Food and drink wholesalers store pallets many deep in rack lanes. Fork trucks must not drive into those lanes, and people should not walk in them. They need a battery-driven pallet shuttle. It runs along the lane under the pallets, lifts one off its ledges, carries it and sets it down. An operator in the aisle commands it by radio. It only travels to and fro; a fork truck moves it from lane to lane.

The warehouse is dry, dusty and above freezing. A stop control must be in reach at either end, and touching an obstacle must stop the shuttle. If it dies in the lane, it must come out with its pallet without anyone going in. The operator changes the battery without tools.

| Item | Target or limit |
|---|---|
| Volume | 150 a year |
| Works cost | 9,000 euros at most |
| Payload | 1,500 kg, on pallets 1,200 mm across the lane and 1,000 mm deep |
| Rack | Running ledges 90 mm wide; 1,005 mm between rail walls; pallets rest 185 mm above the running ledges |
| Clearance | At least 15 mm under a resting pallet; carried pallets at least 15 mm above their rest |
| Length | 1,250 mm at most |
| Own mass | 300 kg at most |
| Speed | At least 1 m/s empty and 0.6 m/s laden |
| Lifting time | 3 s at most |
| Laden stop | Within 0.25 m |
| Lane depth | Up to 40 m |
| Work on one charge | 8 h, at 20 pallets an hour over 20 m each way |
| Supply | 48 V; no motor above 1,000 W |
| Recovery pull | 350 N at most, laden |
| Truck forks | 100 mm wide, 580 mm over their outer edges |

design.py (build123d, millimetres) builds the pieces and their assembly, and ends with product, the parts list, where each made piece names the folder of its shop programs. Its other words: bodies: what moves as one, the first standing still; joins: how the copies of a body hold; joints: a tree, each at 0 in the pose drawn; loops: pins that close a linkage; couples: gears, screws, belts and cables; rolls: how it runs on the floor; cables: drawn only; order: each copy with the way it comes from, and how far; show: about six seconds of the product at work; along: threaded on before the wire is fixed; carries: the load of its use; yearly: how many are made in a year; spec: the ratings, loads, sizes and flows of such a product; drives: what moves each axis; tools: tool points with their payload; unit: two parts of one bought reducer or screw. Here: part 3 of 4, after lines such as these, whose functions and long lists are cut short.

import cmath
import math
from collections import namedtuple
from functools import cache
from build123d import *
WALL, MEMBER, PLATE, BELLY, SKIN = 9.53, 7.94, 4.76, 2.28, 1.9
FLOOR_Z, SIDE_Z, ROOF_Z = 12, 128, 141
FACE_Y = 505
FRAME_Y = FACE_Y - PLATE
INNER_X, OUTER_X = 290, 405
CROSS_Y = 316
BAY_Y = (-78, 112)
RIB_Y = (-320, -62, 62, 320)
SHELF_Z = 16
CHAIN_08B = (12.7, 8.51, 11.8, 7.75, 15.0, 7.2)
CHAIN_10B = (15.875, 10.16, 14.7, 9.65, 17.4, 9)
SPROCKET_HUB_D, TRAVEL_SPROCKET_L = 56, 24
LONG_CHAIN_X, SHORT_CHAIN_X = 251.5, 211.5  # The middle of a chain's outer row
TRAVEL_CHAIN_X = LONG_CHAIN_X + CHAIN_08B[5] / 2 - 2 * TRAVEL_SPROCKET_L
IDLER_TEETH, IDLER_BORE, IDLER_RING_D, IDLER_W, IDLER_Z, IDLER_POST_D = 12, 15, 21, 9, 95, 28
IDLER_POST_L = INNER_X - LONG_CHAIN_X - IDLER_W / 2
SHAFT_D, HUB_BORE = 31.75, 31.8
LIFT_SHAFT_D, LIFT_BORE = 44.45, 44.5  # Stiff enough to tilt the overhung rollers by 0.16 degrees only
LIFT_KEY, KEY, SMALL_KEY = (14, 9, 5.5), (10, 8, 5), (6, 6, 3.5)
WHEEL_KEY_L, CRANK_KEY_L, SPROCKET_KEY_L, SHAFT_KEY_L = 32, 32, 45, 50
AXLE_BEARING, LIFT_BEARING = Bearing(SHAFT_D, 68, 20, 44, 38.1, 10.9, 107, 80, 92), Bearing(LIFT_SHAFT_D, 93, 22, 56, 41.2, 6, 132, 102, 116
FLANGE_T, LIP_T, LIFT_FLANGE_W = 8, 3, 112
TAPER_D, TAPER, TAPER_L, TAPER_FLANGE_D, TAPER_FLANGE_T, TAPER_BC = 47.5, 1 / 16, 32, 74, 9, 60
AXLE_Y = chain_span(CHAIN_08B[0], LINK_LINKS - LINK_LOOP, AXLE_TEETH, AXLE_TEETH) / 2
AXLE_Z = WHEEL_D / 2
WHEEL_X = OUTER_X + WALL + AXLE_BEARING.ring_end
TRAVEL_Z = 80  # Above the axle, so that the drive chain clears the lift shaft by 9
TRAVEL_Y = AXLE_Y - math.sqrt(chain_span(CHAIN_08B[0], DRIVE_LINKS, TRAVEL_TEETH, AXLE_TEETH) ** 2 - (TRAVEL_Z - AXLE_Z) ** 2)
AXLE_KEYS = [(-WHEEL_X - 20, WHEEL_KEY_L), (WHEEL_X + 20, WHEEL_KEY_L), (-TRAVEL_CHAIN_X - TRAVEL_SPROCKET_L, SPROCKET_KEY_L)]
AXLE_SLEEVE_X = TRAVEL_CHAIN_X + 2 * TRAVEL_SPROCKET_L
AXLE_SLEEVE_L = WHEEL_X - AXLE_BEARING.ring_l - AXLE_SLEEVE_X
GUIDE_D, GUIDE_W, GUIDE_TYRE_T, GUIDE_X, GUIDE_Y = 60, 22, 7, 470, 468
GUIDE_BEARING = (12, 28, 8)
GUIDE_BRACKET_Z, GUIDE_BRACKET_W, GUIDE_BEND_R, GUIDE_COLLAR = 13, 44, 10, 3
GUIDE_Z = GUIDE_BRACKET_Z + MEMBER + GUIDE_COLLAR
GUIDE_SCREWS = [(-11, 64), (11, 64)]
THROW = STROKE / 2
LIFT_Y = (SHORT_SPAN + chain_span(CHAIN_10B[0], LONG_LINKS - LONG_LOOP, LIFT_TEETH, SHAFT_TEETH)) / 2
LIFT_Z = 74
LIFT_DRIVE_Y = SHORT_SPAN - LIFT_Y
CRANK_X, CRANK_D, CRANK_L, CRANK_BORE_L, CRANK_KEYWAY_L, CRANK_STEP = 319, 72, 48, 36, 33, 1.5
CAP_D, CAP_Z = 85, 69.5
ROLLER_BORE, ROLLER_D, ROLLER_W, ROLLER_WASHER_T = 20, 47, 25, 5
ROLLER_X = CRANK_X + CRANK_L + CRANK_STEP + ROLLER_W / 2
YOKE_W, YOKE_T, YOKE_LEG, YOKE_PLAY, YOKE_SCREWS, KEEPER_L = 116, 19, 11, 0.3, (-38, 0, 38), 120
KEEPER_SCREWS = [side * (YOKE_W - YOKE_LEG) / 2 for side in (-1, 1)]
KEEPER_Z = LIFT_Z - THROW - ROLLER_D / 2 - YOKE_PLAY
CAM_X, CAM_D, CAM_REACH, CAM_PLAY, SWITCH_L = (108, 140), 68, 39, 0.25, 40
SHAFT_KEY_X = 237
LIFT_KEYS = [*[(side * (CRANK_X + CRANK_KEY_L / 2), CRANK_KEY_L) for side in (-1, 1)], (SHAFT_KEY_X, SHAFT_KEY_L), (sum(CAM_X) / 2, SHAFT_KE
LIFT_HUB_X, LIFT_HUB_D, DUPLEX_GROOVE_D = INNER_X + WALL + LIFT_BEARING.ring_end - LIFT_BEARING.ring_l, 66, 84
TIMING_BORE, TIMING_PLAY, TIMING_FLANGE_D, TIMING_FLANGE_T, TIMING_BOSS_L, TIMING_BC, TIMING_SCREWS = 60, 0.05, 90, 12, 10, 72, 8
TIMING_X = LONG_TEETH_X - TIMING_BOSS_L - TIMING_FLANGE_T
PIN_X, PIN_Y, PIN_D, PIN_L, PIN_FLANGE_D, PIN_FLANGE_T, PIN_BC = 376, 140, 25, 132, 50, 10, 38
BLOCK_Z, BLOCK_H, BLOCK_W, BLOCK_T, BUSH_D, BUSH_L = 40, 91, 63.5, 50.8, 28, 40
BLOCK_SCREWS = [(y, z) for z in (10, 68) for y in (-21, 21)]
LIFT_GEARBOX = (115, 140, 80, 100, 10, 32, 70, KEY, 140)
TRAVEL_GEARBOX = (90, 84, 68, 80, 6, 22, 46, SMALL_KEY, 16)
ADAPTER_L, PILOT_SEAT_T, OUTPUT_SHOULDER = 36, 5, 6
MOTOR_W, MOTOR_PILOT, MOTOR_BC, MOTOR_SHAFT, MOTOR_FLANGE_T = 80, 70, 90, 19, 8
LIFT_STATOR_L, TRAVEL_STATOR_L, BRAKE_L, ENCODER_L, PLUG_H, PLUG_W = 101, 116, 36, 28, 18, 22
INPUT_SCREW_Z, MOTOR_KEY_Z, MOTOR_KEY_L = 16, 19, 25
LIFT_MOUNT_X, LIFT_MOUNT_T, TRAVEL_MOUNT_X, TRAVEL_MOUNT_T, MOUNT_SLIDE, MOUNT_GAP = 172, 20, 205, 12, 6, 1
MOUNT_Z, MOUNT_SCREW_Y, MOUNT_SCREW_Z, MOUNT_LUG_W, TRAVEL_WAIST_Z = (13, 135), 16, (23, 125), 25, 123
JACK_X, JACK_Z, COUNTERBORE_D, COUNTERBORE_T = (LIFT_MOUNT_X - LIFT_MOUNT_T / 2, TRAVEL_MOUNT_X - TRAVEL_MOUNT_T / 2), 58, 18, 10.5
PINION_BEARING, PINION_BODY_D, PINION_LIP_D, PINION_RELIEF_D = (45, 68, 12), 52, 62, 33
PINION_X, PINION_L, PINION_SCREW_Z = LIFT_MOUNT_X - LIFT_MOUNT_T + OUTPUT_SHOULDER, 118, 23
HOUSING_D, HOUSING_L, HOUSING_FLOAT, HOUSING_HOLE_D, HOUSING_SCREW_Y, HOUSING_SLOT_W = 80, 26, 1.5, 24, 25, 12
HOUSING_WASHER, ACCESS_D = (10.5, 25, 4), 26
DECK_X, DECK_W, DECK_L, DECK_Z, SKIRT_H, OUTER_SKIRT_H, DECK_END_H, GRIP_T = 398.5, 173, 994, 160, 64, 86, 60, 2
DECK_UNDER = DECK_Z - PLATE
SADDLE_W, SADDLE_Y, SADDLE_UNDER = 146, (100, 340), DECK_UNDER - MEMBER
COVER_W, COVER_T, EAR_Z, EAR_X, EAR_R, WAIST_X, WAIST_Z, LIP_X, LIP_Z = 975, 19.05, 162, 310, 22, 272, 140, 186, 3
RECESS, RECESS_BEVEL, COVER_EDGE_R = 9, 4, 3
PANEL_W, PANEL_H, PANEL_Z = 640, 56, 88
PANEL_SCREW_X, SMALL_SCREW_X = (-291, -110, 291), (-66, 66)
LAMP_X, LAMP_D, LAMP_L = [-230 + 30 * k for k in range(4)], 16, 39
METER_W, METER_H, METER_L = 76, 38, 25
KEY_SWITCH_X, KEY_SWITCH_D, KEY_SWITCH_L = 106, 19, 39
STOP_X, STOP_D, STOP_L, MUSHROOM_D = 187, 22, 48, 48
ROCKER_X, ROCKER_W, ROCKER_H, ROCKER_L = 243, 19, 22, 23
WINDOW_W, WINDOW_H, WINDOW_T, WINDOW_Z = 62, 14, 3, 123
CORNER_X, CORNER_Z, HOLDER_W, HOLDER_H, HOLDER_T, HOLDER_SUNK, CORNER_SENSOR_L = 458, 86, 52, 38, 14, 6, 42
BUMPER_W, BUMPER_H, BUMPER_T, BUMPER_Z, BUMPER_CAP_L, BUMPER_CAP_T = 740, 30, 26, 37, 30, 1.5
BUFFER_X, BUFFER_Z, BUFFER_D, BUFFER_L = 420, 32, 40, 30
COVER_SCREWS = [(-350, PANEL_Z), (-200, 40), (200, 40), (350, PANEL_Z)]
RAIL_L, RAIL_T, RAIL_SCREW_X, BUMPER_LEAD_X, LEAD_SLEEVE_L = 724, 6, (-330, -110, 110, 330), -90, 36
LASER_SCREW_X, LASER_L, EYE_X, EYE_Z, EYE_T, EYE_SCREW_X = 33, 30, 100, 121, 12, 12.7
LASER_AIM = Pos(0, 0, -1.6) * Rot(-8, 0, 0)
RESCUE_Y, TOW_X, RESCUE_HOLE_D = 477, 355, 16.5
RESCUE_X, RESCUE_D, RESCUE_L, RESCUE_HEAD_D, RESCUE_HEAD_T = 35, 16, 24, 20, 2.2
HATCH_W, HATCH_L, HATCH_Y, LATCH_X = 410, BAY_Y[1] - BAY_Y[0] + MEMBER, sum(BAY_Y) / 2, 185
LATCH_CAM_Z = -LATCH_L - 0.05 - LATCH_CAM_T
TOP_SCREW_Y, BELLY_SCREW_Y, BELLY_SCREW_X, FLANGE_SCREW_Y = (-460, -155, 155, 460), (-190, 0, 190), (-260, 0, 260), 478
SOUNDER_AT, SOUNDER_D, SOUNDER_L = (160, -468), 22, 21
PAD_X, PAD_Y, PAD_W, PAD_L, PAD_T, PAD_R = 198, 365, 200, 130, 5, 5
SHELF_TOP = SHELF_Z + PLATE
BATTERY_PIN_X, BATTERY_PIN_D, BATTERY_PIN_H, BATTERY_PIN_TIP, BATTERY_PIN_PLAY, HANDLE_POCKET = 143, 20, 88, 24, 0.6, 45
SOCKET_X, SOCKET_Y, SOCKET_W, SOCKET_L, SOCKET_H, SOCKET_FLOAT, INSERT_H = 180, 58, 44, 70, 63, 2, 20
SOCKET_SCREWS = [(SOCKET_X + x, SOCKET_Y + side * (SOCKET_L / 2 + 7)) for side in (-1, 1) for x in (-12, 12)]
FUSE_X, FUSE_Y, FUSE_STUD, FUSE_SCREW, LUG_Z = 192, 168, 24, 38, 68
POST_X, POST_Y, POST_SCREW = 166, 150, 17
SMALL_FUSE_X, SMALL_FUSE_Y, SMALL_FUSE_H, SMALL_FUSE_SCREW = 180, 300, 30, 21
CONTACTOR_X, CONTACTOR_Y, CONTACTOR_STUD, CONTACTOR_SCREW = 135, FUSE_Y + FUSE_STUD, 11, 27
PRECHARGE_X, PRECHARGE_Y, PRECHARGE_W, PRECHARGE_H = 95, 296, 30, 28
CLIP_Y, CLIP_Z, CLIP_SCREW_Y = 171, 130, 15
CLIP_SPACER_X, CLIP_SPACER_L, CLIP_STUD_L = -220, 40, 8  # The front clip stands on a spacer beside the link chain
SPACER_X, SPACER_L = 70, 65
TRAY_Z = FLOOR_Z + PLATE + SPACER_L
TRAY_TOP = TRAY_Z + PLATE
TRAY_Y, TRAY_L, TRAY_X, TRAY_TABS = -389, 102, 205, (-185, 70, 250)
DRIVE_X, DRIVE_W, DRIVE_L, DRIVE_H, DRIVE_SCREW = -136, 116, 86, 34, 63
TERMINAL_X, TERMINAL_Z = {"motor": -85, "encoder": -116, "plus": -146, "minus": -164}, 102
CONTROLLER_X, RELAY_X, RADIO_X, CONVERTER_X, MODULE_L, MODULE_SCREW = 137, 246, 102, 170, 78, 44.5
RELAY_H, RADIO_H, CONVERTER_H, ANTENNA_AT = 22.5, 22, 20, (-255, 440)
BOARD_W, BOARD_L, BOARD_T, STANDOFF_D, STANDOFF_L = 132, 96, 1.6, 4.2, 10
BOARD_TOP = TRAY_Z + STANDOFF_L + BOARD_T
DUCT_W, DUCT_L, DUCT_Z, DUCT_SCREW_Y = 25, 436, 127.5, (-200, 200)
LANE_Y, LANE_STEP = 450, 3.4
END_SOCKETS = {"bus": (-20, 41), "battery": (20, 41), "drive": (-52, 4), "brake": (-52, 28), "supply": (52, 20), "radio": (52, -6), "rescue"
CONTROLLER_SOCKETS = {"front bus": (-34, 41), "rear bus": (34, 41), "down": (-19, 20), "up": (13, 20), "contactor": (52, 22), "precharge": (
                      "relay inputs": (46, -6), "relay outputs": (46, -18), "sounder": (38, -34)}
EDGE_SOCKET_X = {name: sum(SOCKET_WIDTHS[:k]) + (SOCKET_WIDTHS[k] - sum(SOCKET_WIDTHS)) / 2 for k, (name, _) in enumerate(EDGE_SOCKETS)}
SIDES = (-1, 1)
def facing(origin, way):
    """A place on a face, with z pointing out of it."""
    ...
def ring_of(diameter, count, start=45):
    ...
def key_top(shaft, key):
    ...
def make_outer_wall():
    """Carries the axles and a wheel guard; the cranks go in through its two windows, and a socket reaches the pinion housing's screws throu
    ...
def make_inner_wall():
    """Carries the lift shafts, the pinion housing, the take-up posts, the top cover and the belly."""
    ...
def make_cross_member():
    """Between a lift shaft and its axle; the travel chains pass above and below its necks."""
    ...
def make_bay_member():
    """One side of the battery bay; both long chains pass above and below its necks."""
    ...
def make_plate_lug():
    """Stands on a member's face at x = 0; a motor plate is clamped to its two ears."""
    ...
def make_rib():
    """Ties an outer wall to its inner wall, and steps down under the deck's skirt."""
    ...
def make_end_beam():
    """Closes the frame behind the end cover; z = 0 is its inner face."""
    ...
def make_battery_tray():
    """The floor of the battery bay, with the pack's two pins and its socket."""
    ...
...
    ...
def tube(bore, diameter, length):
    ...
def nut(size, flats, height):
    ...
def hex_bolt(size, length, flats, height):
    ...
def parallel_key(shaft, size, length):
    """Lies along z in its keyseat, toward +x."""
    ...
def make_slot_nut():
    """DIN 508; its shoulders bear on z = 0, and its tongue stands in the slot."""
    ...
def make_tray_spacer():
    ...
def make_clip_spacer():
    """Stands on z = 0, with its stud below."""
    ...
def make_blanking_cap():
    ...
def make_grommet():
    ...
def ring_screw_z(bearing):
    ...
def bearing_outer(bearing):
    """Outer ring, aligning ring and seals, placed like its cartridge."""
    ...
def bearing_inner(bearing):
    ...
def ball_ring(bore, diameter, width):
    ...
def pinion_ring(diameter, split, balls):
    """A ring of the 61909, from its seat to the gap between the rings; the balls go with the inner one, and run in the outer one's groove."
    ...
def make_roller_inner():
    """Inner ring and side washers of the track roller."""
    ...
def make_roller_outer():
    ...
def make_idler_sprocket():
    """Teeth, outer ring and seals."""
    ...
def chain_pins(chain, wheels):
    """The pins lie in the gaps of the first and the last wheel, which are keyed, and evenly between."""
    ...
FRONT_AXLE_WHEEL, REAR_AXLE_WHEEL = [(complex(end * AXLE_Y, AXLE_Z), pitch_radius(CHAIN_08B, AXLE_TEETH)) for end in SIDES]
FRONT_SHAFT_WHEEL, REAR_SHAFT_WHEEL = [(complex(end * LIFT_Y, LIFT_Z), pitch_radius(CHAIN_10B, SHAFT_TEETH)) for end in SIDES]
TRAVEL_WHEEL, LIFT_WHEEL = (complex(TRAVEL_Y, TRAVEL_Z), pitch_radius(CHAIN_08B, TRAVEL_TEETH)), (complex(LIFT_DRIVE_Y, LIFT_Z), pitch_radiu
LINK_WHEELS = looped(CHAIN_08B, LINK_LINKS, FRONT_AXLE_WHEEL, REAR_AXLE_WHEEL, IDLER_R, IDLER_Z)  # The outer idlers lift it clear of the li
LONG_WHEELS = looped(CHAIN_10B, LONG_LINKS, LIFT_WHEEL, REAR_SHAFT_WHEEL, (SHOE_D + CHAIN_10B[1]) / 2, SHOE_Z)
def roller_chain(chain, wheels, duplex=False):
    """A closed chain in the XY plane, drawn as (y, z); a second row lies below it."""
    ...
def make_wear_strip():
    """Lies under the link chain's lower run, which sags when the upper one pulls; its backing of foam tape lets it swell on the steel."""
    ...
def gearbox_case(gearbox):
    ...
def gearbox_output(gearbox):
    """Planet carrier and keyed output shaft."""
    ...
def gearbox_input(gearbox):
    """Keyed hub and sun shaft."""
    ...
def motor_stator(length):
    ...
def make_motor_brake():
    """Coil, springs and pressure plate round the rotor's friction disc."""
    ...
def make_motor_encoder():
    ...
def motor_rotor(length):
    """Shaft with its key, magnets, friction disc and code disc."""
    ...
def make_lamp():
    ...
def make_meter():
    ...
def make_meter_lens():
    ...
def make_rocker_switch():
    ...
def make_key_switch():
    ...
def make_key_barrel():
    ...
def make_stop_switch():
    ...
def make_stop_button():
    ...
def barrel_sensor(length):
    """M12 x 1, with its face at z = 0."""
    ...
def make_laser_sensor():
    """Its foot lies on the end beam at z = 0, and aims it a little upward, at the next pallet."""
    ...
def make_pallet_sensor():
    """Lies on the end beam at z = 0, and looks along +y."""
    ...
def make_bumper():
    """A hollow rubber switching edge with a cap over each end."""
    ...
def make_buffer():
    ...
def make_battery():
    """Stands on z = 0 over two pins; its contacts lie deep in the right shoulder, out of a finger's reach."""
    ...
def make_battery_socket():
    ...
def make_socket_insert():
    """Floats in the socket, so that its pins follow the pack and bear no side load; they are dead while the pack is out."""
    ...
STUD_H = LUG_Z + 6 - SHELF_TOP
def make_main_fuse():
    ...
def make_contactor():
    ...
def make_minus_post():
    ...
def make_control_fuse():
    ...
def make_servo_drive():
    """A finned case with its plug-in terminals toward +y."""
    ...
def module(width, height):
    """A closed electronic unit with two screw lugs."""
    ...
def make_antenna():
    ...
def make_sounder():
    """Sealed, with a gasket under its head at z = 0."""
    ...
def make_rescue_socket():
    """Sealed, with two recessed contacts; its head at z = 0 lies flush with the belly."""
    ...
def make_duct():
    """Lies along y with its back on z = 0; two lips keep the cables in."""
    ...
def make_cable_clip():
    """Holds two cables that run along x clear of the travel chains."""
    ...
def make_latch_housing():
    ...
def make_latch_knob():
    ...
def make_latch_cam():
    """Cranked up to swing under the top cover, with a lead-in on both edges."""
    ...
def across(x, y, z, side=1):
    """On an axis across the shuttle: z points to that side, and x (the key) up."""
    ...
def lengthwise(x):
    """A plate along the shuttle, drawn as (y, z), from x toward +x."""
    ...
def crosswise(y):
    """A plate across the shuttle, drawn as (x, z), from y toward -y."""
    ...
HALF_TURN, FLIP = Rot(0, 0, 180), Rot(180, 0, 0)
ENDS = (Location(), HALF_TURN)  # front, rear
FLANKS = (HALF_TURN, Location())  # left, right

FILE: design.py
CORNERS = [(side, end) for end in SIDES for side in SIDES]  # front left, front right, rear left, rear right
AXLES = [across(0, end * AXLE_Y, AXLE_Z) for end in SIDES]
LIFT_SHAFTS = [across(0, end * LIFT_Y, LIFT_Z) for end in SIDES]
CARTRIDGES, LIFT_CARTRIDGES = [[across(side * (x + WALL), end * y, z, side) for side, end in CORNERS] for x, y, z in ((OUTER_X, AXLE_Y, AXLE_Z), (INNER_X, LIFT_Y, LIFT_Z))]
BEARINGS = ((CARTRIDGES, AXLE_BEARING), (LIFT_CARTRIDGES, LIFT_BEARING))
WHEELS = [across(side * WHEEL_X, end * AXLE_Y, AXLE_Z, side) for side, end in CORNERS]
CRANKS = [across(side * CRANK_X, end * LIFT_Y, LIFT_Z, side) for side, end in CORNERS]
ROLLERS = [across(side * ROLLER_X, end * LIFT_Y, LIFT_Z - THROW, side) for side, end in CORNERS]
GUIDES = [Pos(side * GUIDE_X, end * GUIDE_Y) * FLANKS[side > 0] for side, end in CORNERS]
PINS = [Pos(side * PIN_X, end * PIN_Y) * FLANKS[side > 0] for side, end in CORNERS]
DECKS = [flank * Pos(DECK_X, 0, DECK_UNDER) for flank in FLANKS]
COVERS = [end * crosswise(-FACE_Y) for end in ENDS]
BEAMS = [end * crosswise(-FRAME_Y) for end in ENDS]
PANEL_FACE = COVER_T - RECESS + BELLY
PANELS = [cover * Pos(0, PANEL_Z, PANEL_FACE) for cover in COVERS]
CROSS_MEMBERS = [end * crosswise(-CROSS_Y) for end in ENDS]
BAY_MEMBERS = [HALF_TURN * crosswise(-BAY_Y[0] + MEMBER), crosswise(BAY_Y[1] + MEMBER)]
MOUNT_FACES = [end * lengthwise(x) for end, x in zip(ENDS, (LIFT_MOUNT_X, TRAVEL_MOUNT_X))]
MOUNT_BAYS = (BAY_Y[0], -BAY_Y[1])
LUGS = [face * at for face, y in zip(MOUNT_FACES, MOUNT_BAYS) for at in (Pos(-CROSS_Y, 0), Pos(y - MEMBER, sum(MOUNT_Z)) * HALF_TURN)]
LIFT_CLAMPS, TRAVEL_CLAMPS = [[face * Pos(y, z, -thickness) * FLIP for y, z in mount_screws(bay_y)] for face, bay_y, thickness in zip(MOUNT_FACES, MOUNT_BAYS, (LIFT_MOUNT_T, TRAVEL_MOUNT_T))]
LIFT_DRIVE, TRAVEL_DRIVE = across(LIFT_MOUNT_X - LIFT_MOUNT_T, LIFT_DRIVE_Y, LIFT_Z), across(TRAVEL_MOUNT_T - TRAVEL_MOUNT_X, TRAVEL_Y, TRAVEL_Z, -1)
LIFT_MOTOR, TRAVEL_MOTOR = LIFT_DRIVE * Pos(0, 0, -LIFT_GEARBOX[1] - ADAPTER_L), TRAVEL_DRIVE * Pos(0, 0, -TRAVEL_GEARBOX[1] - ADAPTER_L)
AXLE_SPROCKETS = [across(-TRAVEL_CHAIN_X - k * TRAVEL_SPROCKET_L, end * AXLE_Y, AXLE_Z, -1) for end, k in ((-1, 1), (1, 1), (1, 0))]
TRAVEL_SPROCKET = across(-TRAVEL_CHAIN_X, TRAVEL_Y, TRAVEL_Z, -1)
LIFT_SPROCKET, HOUSING = across(PINION_X, LIFT_DRIVE_Y, LIFT_Z), across(INNER_X, LIFT_DRIVE_Y, LIFT_Z, -1)
PINION_BEARINGS = [LIFT_SPROCKET * Pos(0, 0, z) for z in (0, PINION_L - PINION_BEARING[2])]
HOUSING_CLAMPS = [HOUSING * Pos(0, side * HOUSING_SCREW_Y, -WALL) * FLIP for side in SIDES]
SHAFT_SPROCKET, TIMING_HUB = across(LIFT_HUB_X, -LIFT_Y, LIFT_Z, -1), across(TIMING_X, LIFT_Y, LIFT_Z)
TIMING_CLAMPS = [TIMING_HUB * Pos(x, y) * FLIP for x, y in TIMING_HOLES]
CAMS = [across(x - side * WALL / 2, -LIFT_Y, LIFT_Z, side) for x, side in zip(CAM_X, (1, -1))]
IDLER_POSTS, SHOE_POSTS = [[across(side * INNER_X, at.real, at.imag, -side) for at, _ in wheels[1:4]] for side, wheels in zip(SIDES, (LINK_WHEELS, LONG_WHEELS))]
YOKES = [Pos(side * ROLLER_X, end * LIFT_Y) for side, end in CORNERS]
DUCTS = [across(side * INNER_X, 0, DUCT_Z, -side) for side in SIDES]

CLIP_SPACER = Pos(CLIP_SPACER_X, TAB_SCREW_Y, TRAY_Z)
CLIPS = [Pos(-JACK_X[1], CLIP_Y, TRAVEL_WAIST_Z), CLIP_SPACER * Pos(0, CLIP_SCREW_Y, CLIP_SPACER_L) * HALF_TURN]
RESCUE_SOCKETS = [end * Pos(RESCUE_X, -RESCUE_Y, FLOOR_Z) for end in ENDS]
LATCHES = [Pos(0, HATCH_Y, ROOF_Z + SKIN) * flank * Pos(LATCH_X, 0) for flank in FLANKS]
STANDOFFS = [*[Pos(x, y, TRAY_Z) for x, y in board_holes(0, CONTROLLER_X)], *[HALF_TURN * Pos(x, y, TRAY_Z) for x, y in board_holes(0)]]


def over_key(hub_at, shaft, key, z=(TRAVEL_SPROCKET_L - CHAIN_08B[5]) / 2):
    """The place of a hub's set screw."""
    return hub_at * facing((key_top(shaft, key) + 8, 0, z), (1, 0, 0))


def in_mesh(centre):
    """The place of an idler, turned so that a gap takes the link chain's nearest pin."""
    pin = min(chain_pins(CHAIN_08B, LINK_WHEELS), key=lambda pin: abs(pin - centre))
    return lengthwise(-LONG_CHAIN_X - IDLER_W / 2) * Pos(centre.real, centre.imag) * Rot(0, 0, math.degrees(cmath.phase(pin - centre)) - 90)


def each(places, *inner):
    """Every inner place within every outer one."""
    return [place * at for place in places for at in inner]


def many(piece, places):
    return [place * piece for place in places]


if __name__ == "__main__":
    lamp = make_lamp()
    assembly = Compound(children=[
        # Frame
        *many(make_inner_wall(), [lengthwise(-INNER_X - WALL), lengthwise(INNER_X)]),  # Inner wall
        *many(make_outer_wall(), each(FLANKS, lengthwise(OUTER_X))),  # Outer wall
        *many(make_cross_member(), CROSS_MEMBERS),  # Cross member
        *many(make_bay_member(), BAY_MEMBERS),  # Bay member
        *many(make_rib(), each(FLANKS, *[crosswise(y + WALL / 2) for y in RIB_Y])),  # Rib
        *many(make_end_beam(), BEAMS),  # End beam
        Pos(0, HATCH_Y, SHELF_Z) * make_battery_tray(),  # Battery tray-1
        Pos(0, 0, SHELF_Z) * make_power_shelf(),  # Power shelf-1
        *many(make_plate_lug(), LUGS),  # Plate lug
        # Bearings
        *many(make_cartridge(), CARTRIDGES),  # Cartridge
        *many(make_lift_cartridge(), LIFT_CARTRIDGES),  # Lift cartridge
        *many(flat_screw(6, 16), [at * Pos(x, y, FLANGE_T) for places, bearing in BEARINGS for at in places for x, y in ring_of(bearing.bolt_circle, 4)]),  # Cartridge screw
        *many(bearing_outer(AXLE_BEARING), CARTRIDGES),  # Bearing outer ring
        *many(bearing_inner(AXLE_BEARING), CARTRIDGES),  # Bearing inner ring
        *many(bearing_outer(LIFT_BEARING), LIFT_CARTRIDGES),  # Lift bearing outer ring
        *many(bearing_inner(LIFT_BEARING), LIFT_CARTRIDGES),  # Lift bearing inner ring
        *many(set_screw(6, 6), [at * facing((bearing.shaft / 2 + 6, 0, ring_screw_z(bearing)), (1, 0, 0)) for places, bearing in BEARINGS for at in places]),  # Bearing set screw
        # Axles and wheels
        *many(make_axle(), AXLES),  # Axle
        *many(parallel_key(SHAFT_D, KEY, WHEEL_KEY_L), each(AXLES, *[Pos(0, 0, at) for at, _ in AXLE_KEYS[:2]])),  # Wheel key
        *many(parallel_key(SHAFT_D, KEY, SPROCKET_KEY_L), each(AXLES, Pos(0, 0, AXLE_KEYS[2][0]))),  # Sprocket key
        *many(make_axle_sleeve(), each(AXLES, Pos(0, 0, -AXLE_SLEEVE_X - AXLE_SLEEVE_L))),  # Axle sleeve
        *many(make_wheel_hub(), WHEELS),  # Wheel hub
        *many(make_tyre(), WHEELS),  # Tyre
        *many(make_taper_bush(), WHEELS),  # Taper bush
        *many(cap_screw(6, 25), each(WHEELS, *[Pos(x, y, TAPER_L + TAPER_FLANGE_T) for x, y in ring_of(TAPER_BC, 3, 0)])),  # Wheel screw
        # Guide wheels
        *many(make_guide_bracket(), each(GUIDES, Pos(0, 0, GUIDE_BRACKET_Z))),  # Guide bracket
        *many(cap_screw(8, 16), each(GUIDES, *[facing((OUTER_X + WALL + MEMBER - GUIDE_X, y, z), (1, 0, 0)) for y, z in GUIDE_SCREWS])),  # Bracket screw
        *many(make_guide_post(), each(GUIDES, Pos(0, 0, GUIDE_Z - GUIDE_COLLAR))),  # Guide post
        *many(make_guide_hub(), each(GUIDES, Pos(0, 0, GUIDE_Z))),  # Guide hub
        *many(make_guide_tyre(), each(GUIDES, Pos(0, 0, GUIDE_Z))),  # Guide tyre
        *many(make_guide_spacer(), each(GUIDES, Pos(0, 0, GUIDE_Z + GUIDE_BEARING[2]))),  # Guide spacer
        *many(ball_ring(GUIDE_BEARING[0], 17.1, GUIDE_BEARING[2]), each(GUIDES, Pos(0, 0, GUIDE_Z), Pos(0, 0, GUIDE_Z + GUIDE_W - GUIDE_BEARING[2]))),  # Guide inner ring
        *many(ball_ring(17.2, *GUIDE_BEARING[1:]), each(GUIDES, Pos(0, 0, GUIDE_Z), Pos(0, 0, GUIDE_Z + GUIDE_W - GUIDE_BEARING[2]))),  # Guide outer ring
        *many(tube(8.4, 16, 1.6), each(GUIDES, Pos(0, 0, GUIDE_Z + GUIDE_W))),  # Guide washer
        *many(cap_screw(8, 35), each(GUIDES, Pos(0, 0, GUIDE_Z + GUIDE_W + 1.6))),  # Guide screw
        # Lift
        *many(make_lift_shaft(), LIFT_SHAFTS),  # Lift shaft
        *many(parallel_key(LIFT_SHAFT_D, LIFT_KEY, CRANK_KEY_L), each(LIFT_SHAFTS, *[Pos(0, 0, at) for at, _ in LIFT_KEYS[:2]])),  # Crank key
        *many(parallel_key(LIFT_SHAFT_D, LIFT_KEY, SHAFT_KEY_L), each(LIFT_SHAFTS, Pos(0, 0, SHAFT_KEY_X))),  # Shaft key
        *many(make_crank(), CRANKS),  # Crank
        *many(flat_screw(8, 25), each(CRANKS, Pos(0, 0, CRANK_L))),  # Crank screw
        *many(make_roller_inner(), ROLLERS),  # Roller inner ring
        *many(make_roller_outer(), ROLLERS),  # Roller outer ring
        *many(make_roller_washer(), each(ROLLERS, Pos(0, 0, ROLLER_W / 2))),  # Roller washer
        *many(flat_screw(6, 16), each(ROLLERS, Pos(0, 0, ROLLER_W / 2 + ROLLER_WASHER_T))),  # Roller screw
        *many(make_blanking_cap(), [across(side * (OUTER_X + WALL), end * LIFT_Y, CAP_Z, side) for side, end in CORNERS]),  # Blanking cap
        LIFT_SHAFTS[0] * Pos(0, 0, LIFT_KEYS[3][0]) * parallel_key(LIFT_SHAFT_D, LIFT_KEY, SHAFT_KEY_L),  # Cam key-1
        *many(make_switch_cam(), CAMS),  # Switch cam
        *many(set_screw(5, 8), [over_key(at, LIFT_SHAFT_D, LIFT_KEY, WALL / 2) for at in CAMS]),  # Cam set screw
        *many(make_yoke(), each(YOKES, Pos(0, 0, SADDLE_UNDER) * lengthwise(-YOKE_T / 2))),  # Yoke
        *many(make_yoke_keeper(), each(YOKES, Pos(0, 0, KEEPER_Z) * FLIP)),  # Yoke keeper
        *many(flat_screw(5, 20), each(YOKES, *[Pos(0, y, KEEPER_Z - WALL) * FLIP for y in KEEPER_SCREWS])),  # Keeper screw
        *many(make_guide_block(), each(PINS, Pos(0, 0, BLOCK_Z))),  # Guide block
        *many(make_guide_bush(), each(PINS, Pos(0, 0, BLOCK_Z), Pos(0, 0, BLOCK_Z + BLOCK_H - BUSH_L))),  # Guide bush
        *many(cap_screw(8, 25), each(PINS, *[facing((OUTER_X + WALL - PIN_X, y, BLOCK_Z + z), (1, 0, 0)) for y, z in BLOCK_SCREWS])),  # Block screw
        *many(make_guide_pin(), each(PINS, Pos(0, 0, SADDLE_UNDER))),  # Guide pin
        *many(make_deck(), DECKS),  # Deck
        *many(make_deck_end(), each(DECKS, *[end * crosswise(DECK_L / 2) for end in ENDS])),  # Deck end
        *many(make_deck_saddle(), each(DECKS, Pos(0, 0, -MEMBER), FLIP)),  # Deck saddle
        *many(make_deck_grip(), each(DECKS, Pos(0, 0, PLATE))),  # Deck grip
        *many(flat_screw(6, 25), each(DECKS, *[Pos(x, y, PLATE) for x, y in DECK_SCREWS])),  # Deck screw
        # Geared motors
        MOUNT_FACES[0] * Pos(0, 0, -LIFT_MOUNT_T) * make_lift_motor_plate(),  # Lift motor plate-1
        MOUNT_FACES[1] * Pos(0, 0, -TRAVEL_MOUNT_T) * make_travel_motor_plate(),  # Travel motor plate-1
        *many(tube(8.4, 16, 1.6), LIFT_CLAMPS + TRAVEL_CLAMPS),  # Plate washer
        *many(cap_screw(8, 30), each(LIFT_CLAMPS, Pos(0, 0, 1.6))),  # Lift plate screw
        *many(cap_screw(8, 25), each(TRAVEL_CLAMPS, Pos(0, 0, 1.6))),  # Travel plate screw
        *many(flat_screw(6, 25), [member * Pos(-x, JACK_Z, MEMBER) for member, x in zip(BAY_MEMBERS, JACK_X)]),  # Jack screw
        LIFT_DRIVE * gearbox_case(LIFT_GEARBOX),  # Lift gearbox-1
        LIFT_DRIVE * gearbox_input(LIFT_GEARBOX),  # Lift gearbox input-1
        LIFT_DRIVE * gearbox_output(LIFT_GEARBOX),  # Lift gearbox output-1
        *many(cap_screw(10, 25), [LIFT_DRIVE * Pos(x, y, LIFT_MOUNT_T - COUNTERBORE_T) for x, y in ring_of(LIFT_GEARBOX[3], 4)]),  # Lift gearbox screw
        LIFT_MOTOR * motor_stator(LIFT_STATOR_L),  # Lift stator-1
        LIFT_MOTOR * motor_rotor(LIFT_STATOR_L),  # Lift rotor-1
        LIFT_MOTOR * Pos(0, 0, -LIFT_STATOR_L) * make_motor_brake(),  # Lift brake-1
        LIFT_MOTOR * Pos(0, 0, -LIFT_STATOR_L - BRAKE_L) * make_motor_encoder(),  # Lift encoder-1
        TRAVEL_DRIVE * gearbox_case(TRAVEL_GEARBOX),  # Travel gearbox-1
        TRAVEL_DRIVE * gearbox_input(TRAVEL_GEARBOX),  # Travel gearbox input-1
        TRAVEL_DRIVE * gearbox_output(TRAVEL_GEARBOX),  # Travel gearbox output-1
        *many(cap_screw(6, 25), [TRAVEL_DRIVE * Pos(x, y, TRAVEL_MOUNT_T) for x, y in ring_of(TRAVEL_GEARBOX[3], 4)]),  # Travel gearbox screw
        TRAVEL_MOTOR * motor_stator(TRAVEL_STATOR_L),  # Travel stator-1
        TRAVEL_MOTOR * motor_rotor(TRAVEL_STATOR_L),  # Travel rotor-1
        TRAVEL_MOTOR * Pos(0, 0, -TRAVEL_STATOR_L) * make_motor_brake(),  # Travel brake-1
        TRAVEL_MOTOR * Pos(0, 0, -TRAVEL_STATOR_L - BRAKE_L) * make_motor_encoder(),  # Travel encoder-1
        *many(cap_screw(6, 20), each([LIFT_MOTOR, TRAVEL_MOTOR], *[Pos(x, y, -MOTOR_FLANGE_T) * FLIP for x, y in ring_of(MOTOR_BC, 4)])),  # Motor screw
        *many(set_screw(6, 8), each([LIFT_MOTOR, TRAVEL_MOTOR], facing((key_top(MOTOR_SHAFT, SMALL_KEY) + 8, 0, INPUT_SCREW_Z), (1, 0, 0)))),  # Input set screw
        # Chain drives
        *many(make_axle_sprocket(), AXLE_SPROCKETS),  # Axle sprocket
        TRAVEL_SPROCKET * make_travel_sprocket(),  # Travel sprocket-1
        SHAFT_SPROCKET * make_shaft_sprocket(),  # Shaft sprocket-1
        TIMING_HUB * make_timing_hub(),  # Timing hub-1
        TIMING_HUB * Pos(0, 0, TIMING_FLANGE_T) * make_timing_sprocket(),  # Timing sprocket-1
        *many(tube(6.4, 12, 1.6), TIMING_CLAMPS),  # Timing washer
        *many(cap_screw(6, 25), each(TIMING_CLAMPS, Pos(0, 0, 1.6))),  # Timing screw
        LIFT_SPROCKET * make_lift_sprocket(),  # Lift sprocket-1
        *many(pinion_ring(PINION_BEARING[0], 28.2, 3), PINION_BEARINGS),  # Pinion inner ring
        *many(pinion_ring(PINION_BEARING[1], 28.25, 3.05), PINION_BEARINGS),  # Pinion outer ring
        HOUSING * make_pinion_housing(),  # Pinion housing-1
        *many(tube(*HOUSING_WASHER), HOUSING_CLAMPS),  # Housing washer
        *many(hex_bolt(10, 25, 16, 6.4), each(HOUSING_CLAMPS, Pos(0, 0, HOUSING_WASHER[2]))),  # Housing screw
        *many(set_screw(6, 8), [*[over_key(at, SHAFT_D, KEY) for at in AXLE_SPROCKETS], over_key(TRAVEL_SPROCKET, TRAVEL_GEARBOX[5], SMALL_KEY)]),  # Sprocket set screw
        *many(set_screw(6, 8), [over_key(SHAFT_SPROCKET, LIFT_SHAFT_D, LIFT_KEY, LIFT_HUB_X - SHAFT_KEY_X), over_key(TIMING_HUB, LIFT_SHAFT_D, LIFT_KEY, TIMING_FLANGE_T / 2)]),  # Sprocket set screw
        *many(set_screw(6, 8), [over_key(LIFT_SPROCKET, LIFT_GEARBOX[5], KEY, PINION_SCREW_Z)]),  # Sprocket set screw
        lengthwise(TRAVEL_SPROCKET_L - LONG_CHAIN_X) * roller_chain(CHAIN_08B, [TRAVEL_WHEEL, REAR_AXLE_WHEEL]),  # Drive chain-1
        lengthwise(-LONG_CHAIN_X) * roller_chain(CHAIN_08B, LINK_WHEELS),  # Link chain-1
        lengthwise(LONG_CHAIN_X) * roller_chain(CHAIN_10B, LONG_WHEELS, duplex=True),  # Long lift chain-1
        lengthwise(SHORT_CHAIN_X) * roller_chain(CHAIN_10B, [FRONT_SHAFT_WHEEL, LIFT_WHEEL], duplex=True),  # Short lift chain-1
        *many(make_idler_post(), IDLER_POSTS + SHOE_POSTS),  # Idler post
        *many(ball_ring(IDLER_BORE, IDLER_RING_D, IDLER_W), each(IDLER_POSTS, Pos(0, 0, IDLER_POST_L))),  # Idler inner ring
        *many(make_idler_sprocket(), [in_mesh(centre) for centre, _ in LINK_WHEELS[1:4]]),  # Idler sprocket
        *many(make_chain_shoe(), each(SHOE_POSTS, Pos(0, 0, IDLER_POST_L))),  # Chain shoe
        *many(tube(10.5, 20, 2), each(IDLER_POSTS + SHOE_POSTS, Pos(0, 0, IDLER_POST_L + IDLER_W))),  # Post washer
        *many(cap_screw(10, 60), each(IDLER_POSTS + SHOE_POSTS, Pos(0, 0, IDLER_POST_L + IDLER_W + 2))),  # Post screw
        *many(make_slot_nut(), each(IDLER_POSTS + SHOE_POSTS, Pos(0, 0, -WALL))),  # Slot nut
        # End covers
        *many(make_end_cover(), COVERS),  # End cover
        *many(cap_screw(6, 16), each(BEAMS, *[Pos(x, z) * FLIP for x, z in COVER_SCREWS])),  # Cover screw
        *many(make_panel(), each(PANELS, Pos(0, 0, -BELLY))),  # Panel
        *many(button_screw(8, 12), each(PANELS, *[Pos(x, 0) for x in PANEL_SCREW_X])),  # Panel screw
        *many(button_screw(4, 10), each(PANELS, *[Pos(x, 0) for x in SMALL_SCREW_X])),  # Small panel screw
        *many(lamp, each(PANELS, Pos(LAMP_X[0], 0))),  # Amber lamp
        *many(lamp, each(PANELS, Pos(LAMP_X[1], 0))),  # Blue lamp
        *many(lamp, each(PANELS, Pos(LAMP_X[2], 0))),  # Red lamp
        *many(lamp, each(PANELS, Pos(LAMP_X[3], 0))),  # Green lamp
        *many(make_meter(), PANELS),  # Battery meter
        *many(make_meter_lens(), PANELS),  # Meter lens
        *many(make_key_switch(), each(PANELS, Pos(KEY_SWITCH_X, 0))),  # Key switch
        *many(make_key_barrel(), each(PANELS, Pos(KEY_SWITCH_X, 0))),  # Key barrel
        *many(nut(KEY_SWITCH_D, 22, 4), each(PANELS, Pos(KEY_SWITCH_X, 0, -BELLY) * FLIP)),  # Key switch nut
        *many(make_stop_switch(), each(PANELS, Pos(STOP_X, 0))),  # Stop switch
        *many(make_stop_button(), each(PANELS, Pos(STOP_X, 0))),  # Stop button
        *many(nut(STOP_D, 27, 5), each(PANELS, Pos(STOP_X, 0, -BELLY) * FLIP)),  # Stop nut
        *many(make_rocker_switch(), each(PANELS, Pos(ROCKER_X, 0))),  # Rocker switch
        *many(make_laser_window(), each(COVERS, Pos(0, WINDOW_Z, COVER_T - RECESS - WINDOW_T))),  # Laser window
        *many(make_bumper_rail(), each(COVERS, Pos(0, BUMPER_Z, COVER_T))),  # Bumper rail
        *many(flat_screw(5, 20), each(COVERS, *[Pos(x, BUMPER_Z, COVER_T + RAIL_T) for x in RAIL_SCREW_X])),  # Rail screw
        *many(make_bumper(), each(COVERS, Pos(0, BUMPER_Z, COVER_T))),  # Bumper
        *many(make_buffer(), each(COVERS, *[Pos(side * BUFFER_X, BUFFER_Z, COVER_T) for side in SIDES])),  # Buffer
        # Sensors
        *many(make_sensor_holder(), each(COVERS, *[Pos(side * CORNER_X, CORNER_Z, COVER_T - HOLDER_SUNK) for side in SIDES])),  # Sensor holder
        *many(barrel_sensor(CORNER_SENSOR_L), each(COVERS, *[Pos(side * CORNER_X, CORNER_Z, COVER_T - HOLDER_SUNK + HOLDER_T - 1) for side in SIDES])),  # Corner sensor
        *many(nut(12, 18, 6), each(BEAMS, *[Pos(side * CORNER_X, CORNER_Z) * FLIP for side in SIDES])),  # Sensor nut
        *many(make_laser_sensor(), each(BEAMS, Pos(0, WINDOW_Z))),  # Laser sensor
        *many(cap_screw(4, 8), each(BEAMS, *[Pos(side * LASER_SCREW_X, WINDOW_Z, -4) * FLIP for side in SIDES])),  # Laser screw
        *many(make_pallet_sensor(), each(BEAMS, *[Pos(side * EYE_X, EYE_Z) for side in SIDES])),  # Pallet sensor
        *many(cap_screw(3, 16), each(BEAMS, *[Pos(side * EYE_X + way * EYE_SCREW_X, EYE_Z, -EYE_T) * FLIP for side in SIDES for way in SIDES])),  # Pallet sensor screw
        *many(barrel_sensor(SWITCH_L), [facing((x, -LIFT_Y - CAM_REACH - 2, LIFT_Z), (0, 1, 0)) for x in CAM_X]),  # Lift switch
        *many(nut(12, 18, 6), [CROSS_MEMBERS[0] * Pos(x, LIFT_Z, MEMBER) for x in CAM_X]),  # Switch nut
        # Supply
        Pos(0, HATCH_Y, SHELF_TOP) * make_battery(),  # Battery-1
        Pos(SOCKET_X, SOCKET_Y, SHELF_TOP) * make_battery_socket(),  # Battery socket-1
        Pos(SOCKET_X, SOCKET_Y, SHELF_TOP + SOCKET_H) * make_socket_insert(),  # Socket insert-1
        *many(make_battery_pin(), [Pos(side * BATTERY_PIN_X, HATCH_Y, SHELF_TOP) for side in SIDES]),  # Battery pin
        *many(flat_screw(6, 16), [Pos(side * BATTERY_PIN_X, HATCH_Y, SHELF_Z) * FLIP for side in SIDES]),  # Battery pin screw
        Pos(FUSE_X, FUSE_Y, SHELF_TOP) * make_main_fuse(),  # Main fuse-1
        Pos(CONTACTOR_X, CONTACTOR_Y, SHELF_TOP) * make_contactor(),  # Contactor-1
        Pos(POST_X, POST_Y, SHELF_TOP) * make_minus_post(),  # Minus post-1
        Pos(SMALL_FUSE_X, SMALL_FUSE_Y, SHELF_TOP) * make_control_fuse(),  # Control fuse-1
        *many(cap_screw(4, 10), [Pos(x, y, SHELF_TOP + 5) for x, y in SOCKET_SCREWS + POWER_SCREWS]),  # Switchgear screw
        Pos(PRECHARGE_X, PRECHARGE_Y, SHELF_TOP) * Rot(0, 0, 90) * module(PRECHARGE_W, PRECHARGE_H),  # Precharge relay-1
        *many(cap_screw(4, 8), [Pos(x, y, SHELF_TOP + 3) for x, y in PRECHARGE_SCREWS]),  # Precharge screw
        *many(make_rescue_socket(), each(RESCUE_SOCKETS, FLIP)),  # Rescue socket
        *many(nut(RESCUE_D, 19, 4), each(RESCUE_SOCKETS, Pos(0, 0, PLATE))),  # Rescue nut
        # Electrical trays
        Pos(0, 0, TRAY_Z) * make_front_tray(),  # Front tray-1
        HALF_TURN * Pos(0, 0, TRAY_Z) * make_rear_tray(),  # Rear tray-1

        *many(make_tray_spacer(), each(ENDS, *[Pos(side * SPACER_X, -FLANGE_SCREW_Y, FLOOR_Z + PLATE) for side in SIDES])),  # Tray spacer
        *many(flat_screw(5, 12), each(ENDS, *[Pos(side * SPACER_X, -FLANGE_SCREW_Y, FLOOR_Z) * FLIP for side in SIDES])),  # Spacer foot screw
        *many(button_screw(5, 10), each(ENDS, *[Pos(side * SPACER_X, -FLANGE_SCREW_Y, TRAY_TOP) for side in SIDES])),  # Spacer screw
        *many(cap_screw(4, 10), [end * Pos(x, TAB_SCREW_Y, TRAY_TOP) for end, tabs in zip(ENDS, (TRAY_TABS, TRAY_TABS[:2])) for x in tabs]),  # Tray screw
        *many(make_servo_drive(), each(ENDS, Pos(DRIVE_X, TRAY_Y, TRAY_TOP))),  # Servo drive
        Pos(RELAY_X, TRAY_Y, TRAY_TOP) * module(72, RELAY_H),  # Safety relay-1
        HALF_TURN * Pos(RADIO_X, TRAY_Y, TRAY_TOP) * module(56, RADIO_H),  # Radio receiver-1
        HALF_TURN * Pos(CONVERTER_X, TRAY_Y, TRAY_TOP) * module(58, CONVERTER_H),  # Converter-1
        *many(cap_screw(4, 8), [end * Pos(x, y, TRAY_TOP + 3) for end, units in zip(ENDS, ([RELAY_X], [RADIO_X, CONVERTER_X])) for x, y in DRIVE_SCREWS + module_screws(*units)]),  # Unit screw
        *many(tube(3, STANDOFF_D, STANDOFF_L), STANDOFFS),  # Standoff
        Pos(0, TRAY_Y, BOARD_TOP - BOARD_T) * make_front_board(),  # Front board-1
        HALF_TURN * Pos(0, TRAY_Y, BOARD_TOP - BOARD_T) * make_rear_board(),  # Rear board-1
        Pos(CONTROLLER_X, TRAY_Y, BOARD_TOP - BOARD_T) * make_controller_board(),  # Controller board-1
        *many(button_screw(3, 6), each(STANDOFFS, Pos(0, 0, STANDOFF_L + BOARD_T))),  # Board screw
        *many(make_duct(), DUCTS),  # Cable duct
        *many(button_screw(4, 10), each(DUCTS, *[Pos(0, y, 2) for y in DUCT_SCREW_Y])),  # Duct screw
        CLIP_SPACER * make_clip_spacer(),  # Clip spacer-1
        *many(make_cable_clip(), CLIPS),  # Cable clip
        *many(cap_screw(4, 8), each(CLIPS, Pos(0, CLIP_SCREW_Y, 3))),  # Clip screw
        *many(make_grommet(), [across(side * x, end * LANE_Y, PANEL_Z, way * side) for x, way in ((INNER_X, -1), (OUTER_X + WALL, 1)) for side, end in CORNERS]),  # Grommet
        # Top and belly
        Pos(0, 0, ROOF_Z) * make_top_cover(),  # Top cover-1
        *many(button_screw(5, 10), [Pos(x, y, ROOF_Z + SKIN) for x, y in TOP_SCREWS]),  # Top screw
        Pos(*ANTENNA_AT, ROOF_Z + SKIN) * make_antenna(),  # Antenna-1
        Pos(*ANTENNA_AT, ROOF_Z) * FLIP * nut(12, 18, 6),  # Antenna nut-1
        Pos(*SOUNDER_AT, ROOF_Z + SKIN) * make_sounder(),  # Sounder-1
        Pos(*SOUNDER_AT, ROOF_Z) * FLIP * nut(SOUNDER_D, 27, 5),  # Sounder nut-1
        *many(make_sensor_window(), [Pos(x, y, ROOF_Z + SKIN) for x, y in EYES]),  # Sensor window
        Pos(0, HATCH_Y, ROOF_Z) * make_hatch(),  # Hatch-1
        *many(make_latch_housing(), LATCHES),  # Latch housing
        *many(make_latch_knob(), LATCHES),  # Latch knob
        *many(make_latch_cam(), LATCHES),  # Latch cam
        *many(tube(4.3, 9, 0.8), each(LATCHES, Pos(0, 0, LATCH_CAM_Z) * FLIP)),  # Latch washer
        *many(button_screw(4, 10), each(LATCHES, Pos(0, 0, LATCH_CAM_Z - 0.8) * FLIP)),  # Latch screw
        Pos(0, 0, FLOOR_Z - BELLY) * make_belly_sheet(),  # Belly sheet-1
        *many(make_fork_pad(), [Pos(side * PAD_X, end * PAD_Y, FLOOR_Z - BELLY - PAD_T) for side, end in CORNERS]),  # Fork pad
        Pos(-LONG_CHAIN_X, 0, FLOOR_Z) * make_wear_strip(),  # Wear strip-1
        *many(make_side_pan(), each(FLANKS, Pos(0, 0, FLOOR_Z - BELLY))),  # Side pan
        *many(button_screw(5, 8), [Pos(x, y, FLOOR_Z - BELLY) * FLIP for x, y in BELLY_SCREWS]),  # Belly screw
        *many(button_screw(5, 8), each(FLANKS, *[Pos(x, y, FLOOR_Z - BELLY) * FLIP for x, y in PAN_SCREWS])),  # Pan screw
        *many(make_wheel_guard(), each(FLANKS, Pos(0, 0, SIDE_Z))),  # Wheel guard
        *many(button_screw(5, 10), each(FLANKS, *[Pos(x, y, SIDE_Z + BELLY) for x, y in GUARD_SCREWS])),  # Guard screw
    ])


# ---------------------------------------------------------------- Wiring

PLUG_Z, SOCKET_TOP, DRIVE_Y, BOARD_EDGE = BOARD_TOP + 3, BOARD_TOP + 6, TRAY_Y + DRIVE_L / 2, TRAY_Y - BOARD_L / 2
STUD_TOP, PANEL_Y = SHELF_TOP + STUD_H, -FACE_Y - PANEL_FACE
FEED_D, MOTOR_D, BUS_D, SIGNAL_D, CONTROL_D, THIN_D = 6, 12, 7, 5, 4, 3
LOOP_Z, FEED_Z, HIGH_Z, DATA_Z, LOW_Z, CONTROL_Z = 127, 121, 135, 113, 110, 116.5


def cable(diameter, colour, corners, end=Location()):
    """Straight runs between corners, each bent at a little over three diameters."""
    points = [(end * Pos(*corner)).position for corner in corners]
    ways = [(b - a).normalized() for a, b in zip(points, points[1:])]
    through = [(points[0], ways[0])]
    for corner, before, after in zip(points[1:], ways, ways[1:]):
        lead = 3.3 * diameter * max(math.tan(math.radians(before.get_angle(after)) / 2), 0.5)
        through += [(corner - before * lead, before), (corner + after * lead, after)]
    through.append((points[-1], ways[-1]))
    return {"d": diameter, "finish": f"{colour} plastic", "through": [["frame", list(point), list(way)] for point, way in through]}


def arch(start, end, height):
    """Up from one socket, across, and down into another."""
    return [start, (*start[:2], height), (*end[:2], height), end]


def sidestep(start, end, first=25, last=25):
    """From one plug to another that faces it along y."""
    way = math.copysign(1, end[1] - start[1])
    return [start, (start[0], start[1] + way * first, start[2]), (end[0], end[1] - way * last, end[2]), end]


def end_socket(name, end=1):
    x, y = END_SOCKETS[name]
    return end * x, end * (TRAY_Y + y), SOCKET_TOP


def controller_socket(name):
    x, y = CONTROLLER_SOCKETS[name]
    return CONTROLLER_X + x, TRAY_Y + y, SOCKET_TOP


def terminal(name, end=1):
    return end * TERMINAL_X[name], end * DRIVE_Y, TERMINAL_Z


def end_lead(name, start, lane):
    """From a fitting of the end cover, along its lane, into its socket."""
    x, y = EDGE_SOCKET_X[name], -LANE_Y - lane * LANE_STEP
    grommets = [(start[0], y, PANEL_Z), (math.copysign(INNER_X - 20, start[0]), y, PANEL_Z)] if "corner" in name else [(start[0], y, start[2])]
    return [start, *grommets, (x, y, PLUG_Z), (x, BOARD_EDGE, PLUG_Z)]


def motor_leads(motor, stator_l, end):
    """Phases and encoder from their plugs to the drive, and the brake over them to the end board."""
    phases, brake, encoder = [tuple((motor * Pos(MOTOR_W / 2 + PLUG_H / 2, PLUG_W / 2, -back)).position) for back in (stator_l - 16, stator_l + BRAKE_L / 2, stator_l + BRAKE_L + ENCODER_L / 2)]
    socket = end_socket("brake", end)
    return [cable(MOTOR_D, "orange", sidestep(phases, terminal("motor", end), 45, 40)), cable(SIGNAL_D, "grey", sidestep(encoder, terminal("encoder", end), 45, 40)),
            cable(CONTROL_D, "grey", [*sidestep(brake, (brake[0], brake[1] - 55 * end, HIGH_Z), 10, 15)[:3], (*socket[:2], HIGH_Z), socket])]


CORNER_BACK = -(FACE_Y + COVER_T - HOLDER_SUNK + HOLDER_T - 1 - CORNER_SENSOR_L)
END_LEADS = [
    *[end_lead(f"{name} corner", (side * CORNER_X, CORNER_BACK, CORNER_Z), 0) for name, side in (("left", -1), ("right", 1))],
    *[end_lead(name, (x, PANEL_Y + LAMP_L, PANEL_Z), lane + 1) for lane, (name, x) in enumerate(zip(("amber", "blue", "red", "green"), LAMP_X))],
    end_lead("left eye", (-EYE_X, EYE_T - FRAME_Y, EYE_Z + 7), 5),
    end_lead("bumper", (BUMPER_LEAD_X, -FACE_Y - COVER_T - 11, BUMPER_Z), 6),
    end_lead("laser", tuple((BEAMS[0] * Pos(EDGE_SOCKET_X["laser"], WINDOW_Z) * LASER_AIM * Pos(0, 0, -LASER_L)).position), 1),
    end_lead("right eye", (EYE_X, EYE_T - FRAME_Y, EYE_Z + 7), 4),
    end_lead("key", (KEY_SWITCH_X, PANEL_Y + KEY_SWITCH_L, PANEL_Z), 3),
    end_lead("stop", (STOP_X, PANEL_Y + STOP_L, PANEL_Z), 2),
    end_lead("rocker", (ROCKER_X, PANEL_Y + ROCKER_L, PANEL_Z), 1),
]
SWITCHED, FUSED, MINUS = (CONTACTOR_X - CONTACTOR_STUD, CONTACTOR_Y, STUD_TOP), (FUSE_X, CONTACTOR_Y, STUD_TOP), (POST_X, POST_Y, STUD_TOP)
SMALL_FUSE_OUT, SMALL_FUSE_IN = [(SMALL_FUSE_X + side * 7, SMALL_FUSE_Y, SHELF_TOP + SMALL_FUSE_H) for side in SIDES]
RIGHT_DUCT = INNER_X - 13
CONVERTER_TOP, RADIO_TOP, PRECHARGE_TOP = TRAY_TOP + CONVERTER_H, TRAY_TOP + RADIO_H, SHELF_TOP + PRECHARGE_H
SOCKET_BACK, DATA_X, DATA_Y = SOCKET_Y + SOCKET_L / 2, (FUSE_X + POST_X) / 2, CROSS_Y + 10


def rear_feed(stud, pole):
    """From the switchgear over the lift shaft to the rear drive."""
    return [stud, *sidestep((*stud[:2], LOW_Z), terminal(pole, -1), LIFT_Y - stud[1], 35)]


def front_feed(start, pole, side):
    """From the switchgear past the travel motor's plugs, through the left duct to the front drive; the two feeds lie side by side, in a clip wherever they cross a chain."""
    plug, duct_x = terminal(pole), 14 - INNER_X - 4 * side
    (_, clip_y, _), (_, turn_y, turn_z) = [(clip * Pos(0, 3.3 * side, CLIP_Z - TRAVEL_WAIST_Z)).position for clip in CLIPS]
    x, y = start[-1][:2]
    return [*start, (x, y, CLIP_Z), (-40, y, CLIP_Z), (-120, clip_y, CLIP_Z), (duct_x, clip_y, CLIP_Z),
            (duct_x, turn_y, turn_z), (CLIP_SPACER_X + 18, turn_y, turn_z), (plug[0], turn_y, TERMINAL_Z), plug]


def coil_lead(name, lane, turn_y, end):
    """From the controller through the right duct, and round the lift chain to the switchgear."""
    start = controller_socket(name)
    return [start, (*start[:2], HIGH_Z), (lane, start[1], HIGH_Z), (lane, turn_y, HIGH_Z), (end[0], turn_y, HIGH_Z), (*end[:2], HIGH_Z), end]


def converter_feed(stud, x, y):
    aside = [(stud[0], y, FEED_Z)] if y != stud[1] else []
    return [stud, (*stud[:2], FEED_Z), *aside, (x, y, FEED_Z), (x, 14 - TRAY_Y, FEED_Z), (x, 14 - TRAY_Y, CONVERTER_TOP)]


# 48 V, 60 A peak: battery > socket > 63 A main fuse > contactor > both servo drives, and back to the minus post (10 mm2).
# 48 V, 3 A: main fuse > 5 A control fuse > converter and precharge relay, ahead of the contactor.
# 24 V, 2.1 A: converter > 3 A fuse on the rear board > bus cables > controller and front board. Each board makes its own 5 V.
# Both key switches lie in series in the converter's on/off line, so either one switches the shuttle off and locks it out.
# Travel motor (4 x 4 mm2) and encoder: rear servo drive. Lift motor (4 x 4 mm2) and encoder: front servo drive. Each has its own cable.
# Servo drives, from their end boards: 24 V for the logic and the encoder, which no stop cuts, so that the place in the lane is kept; CAN; RAMP; both STO channels.
# Brakes: 24 V from the safety relay > the drive's brake switch > a diode on the end board > the coil, in a cable of its own.
# Rescue sockets: 24 V from outside, at either end > bus > a second diode > the travel brake alone. The shuttle is then towed out by its eyes with 260 N, pallet and all.
# Radio receiver: rear board. Both lift switches and the sounder: controller.
# The pack's protection board makes its poles live when the rear board closes the pilot, and sends charge and heat over CAN to both meters and the controller.
# Lamps, meter, key, rocker, laser, pallet and corner sensors: each on its own socket of the end board; the key's plug fits no other.
# CAN: a dual TVS diode stands at each socket through which it leaves a board.
# Safety relay, inputs: both stop buttons in series, the front bumper and the rear bumper, each in two channels; the rockers as reset; the contactor's mirror contact.
# Safety relay, outputs: a stop is SS1 to IEC 61800-5-2, and latches. RAMP drops at once, and the drives brake at peak current into the pack.
# Both STO channels, the brakes' 24 V, the contactor and the precharge relay drop 0.6 s later, so the brakes close on shafts that stand.
# Unless the down switch sees its cam, travel is held to 0.7 m/s: 1765 kg then stop in 0.53 s and 0.19 m. Only a loss of power falls on the travel brake, with 350 J.
# A reset needs the mirror contact closed. It charges the drives through 22 ohm for half a second, and only then closes the contactor.
# A stop button is reset by a rocker only. A bumper is also reset from the handset, and is then muted for 5 s, while the shuttle creeps away from it.
cables = [
    cable(FEED_D, "red", [(FUSE_X, y, LUG_Z) for y in (SOCKET_BACK, FUSE_Y - FUSE_STUD - 4)]),
    cable(FEED_D, "black", [(POST_X, y, LUG_Z) for y in (SOCKET_BACK, POST_Y - 4)]),
    cable(THIN_D, "grey", [(DATA_X, SOCKET_BACK, LUG_Z), (DATA_X, BAY_Y[1] + 20, LUG_Z), (DATA_X, BAY_Y[1] + 20, DATA_Z), (DATA_X, DATA_Y, DATA_Z),
                           *arch((end_socket("battery", -1)[0], DATA_Y), end_socket("battery", -1), DATA_Z)[1:]]),
    cable(FEED_D, "red", [(x, CONTACTOR_Y, LUG_Z) for x in (FUSE_X - 4, CONTACTOR_X + CONTACTOR_STUD + 4)]),
    cable(FEED_D, "red", rear_feed(SWITCHED, "plus")),
    cable(FEED_D, "black", rear_feed(MINUS, "minus")),
    cable(FEED_D, "red", front_feed([(SWITCHED[0], y, LUG_Z) for y in (CONTACTOR_Y - 4, POST_Y - 7)], "plus", -1)),
    cable(FEED_D, "black", front_feed([MINUS], "minus", 1)),
    cable(FEED_D, "red", arch(FUSED, SMALL_FUSE_IN, FEED_Z)),
    cable(THIN_D, "red", converter_feed(SMALL_FUSE_OUT, 24 - CONVERTER_X, SMALL_FUSE_Y)),
    cable(THIN_D, "black", converter_feed(MINUS, 14 - CONVERTER_X, SMALL_FUSE_Y - 6)),
    cable(THIN_D, "red", arch(SMALL_FUSE_OUT, (PRECHARGE_X + 20, PRECHARGE_Y - 6, PRECHARGE_TOP), LUG_Z)),
    cable(THIN_D, "red", [(SWITCHED[0], y, z) for y, z in ((PRECHARGE_Y - PRECHARGE_W / 2, 35), (CONTACTOR_Y + 28, 35), (CONTACTOR_Y + 28, LUG_Z), (CONTACTOR_Y + 4, LUG_Z))]),
    *motor_leads(LIFT_MOTOR, LIFT_STATOR_L, 1),
    *motor_leads(TRAVEL_MOTOR, TRAVEL_STATOR_L, -1),
    cable(BUS_D, "grey", arch(end_socket("bus"), controller_socket("front bus"), LOOP_Z)),
    cable(BUS_D, "grey", [*arch(controller_socket("rear bus"), (RIGHT_DUCT, controller_socket("rear bus")[1]), LOOP_Z)[:3],
                          *arch((RIGHT_DUCT, end_socket("bus", -1)[1]), end_socket("bus", -1), LOOP_Z)[1:]]),
    cable(CONTROL_D, "grey", coil_lead("contactor", RIGHT_DUCT - 6, DATA_Y, (CONTACTOR_X, CONTACTOR_Y + 14, STUD_TOP - 12))),
    cable(THIN_D, "grey", coil_lead("precharge", RIGHT_DUCT + 6, DATA_Y + 10, (PRECHARGE_X + 30, PRECHARGE_Y + 9, PRECHARGE_TOP))),
    *[cable(SIGNAL_D, "grey", arch(end_socket("drive"), (DRIVE_X + DRIVE_W / 2, end_socket("drive")[1]), CONTROL_Z)[:3], end) for end in ENDS],
    *[cable(THIN_D, "grey", arch((RESCUE_X, -RESCUE_Y, FLOOR_Z + RESCUE_L), end_socket("rescue"), CONTROL_Z), end) for end in ENDS],
    cable(THIN_D, "grey", arch((*SOUNDER_AT, ROOF_Z + SKIN - SOUNDER_L), controller_socket("sounder"), LOW_Z)),
    *[cable(SIGNAL_D, "grey", arch(controller_socket(name), (RELAY_X - 16, controller_socket(name)[1], TRAY_TOP + RELAY_H), LOOP_Z)) for name in ("relay inputs", "relay outputs")],
    cable(THIN_D, "grey", arch((4 - CONVERTER_X, end_socket("supply", -1)[1], CONVERTER_TOP), end_socket("supply", -1), LOOP_Z)),
    cable(SIGNAL_D, "grey", arch((12 - RADIO_X, end_socket("radio", -1)[1], RADIO_TOP), end_socket("radio", -1), LOOP_Z)),
    cable(THIN_D, "black", arch((*ANTENNA_AT, ROOF_Z + SKIN - 11), (-RADIO_X, 30 - TRAY_Y, RADIO_TOP), FEED_Z)),
    *[cable(THIN_D, "grey", arch((x, 0.5 - LIFT_Y - CAM_REACH - SWITCH_L, LIFT_Z + 6), controller_socket(name), FEED_Z)) for x, name in zip(CAM_X, ("down", "up"))],
    *[cable(THIN_D, "grey", lead, end) for end in ENDS for lead in END_LEADS],
    *[cable(1.6, colour, [(EDGE_SOCKET_X["meter"] + pole, y, PLUG_Z) for y in (PANEL_Y + METER_L, BOARD_EDGE)], end)
      for end in ENDS for pole, colour in ((-4, "red"), (-2, "black"), (0, "yellow"), (2, "green"))],
]

# ---------------------------------------------------------------- Product

STEEL, STRONG_STEEL, C45, ALLOY = "mild steel S235", "structural steel S355", "steel C45", "alloy steel 42CrMo4"
STAINLESS, ALUMINIUM, SHEET_ALUMINIUM, ACETAL = "stainless steel 304", "aluminium 6061-T6", "aluminium 5052-H32", "acetal (POM)"
BLUE, GREY, ZINC, BLACK = "#6ec3f0 paint", "#8d9298 paint", "zinc steel", "blackened steel"


def made(names, material, finish, **more):
    return {name: {"folder": name.lower().replace(" ", "_"), "material": material, "finish": finish, **more} for name in names}


def bought(names, what, finish=None, **more):
    return {name: {"bought": what, **({"finish": finish} if finish else {}), **more} for name in names}
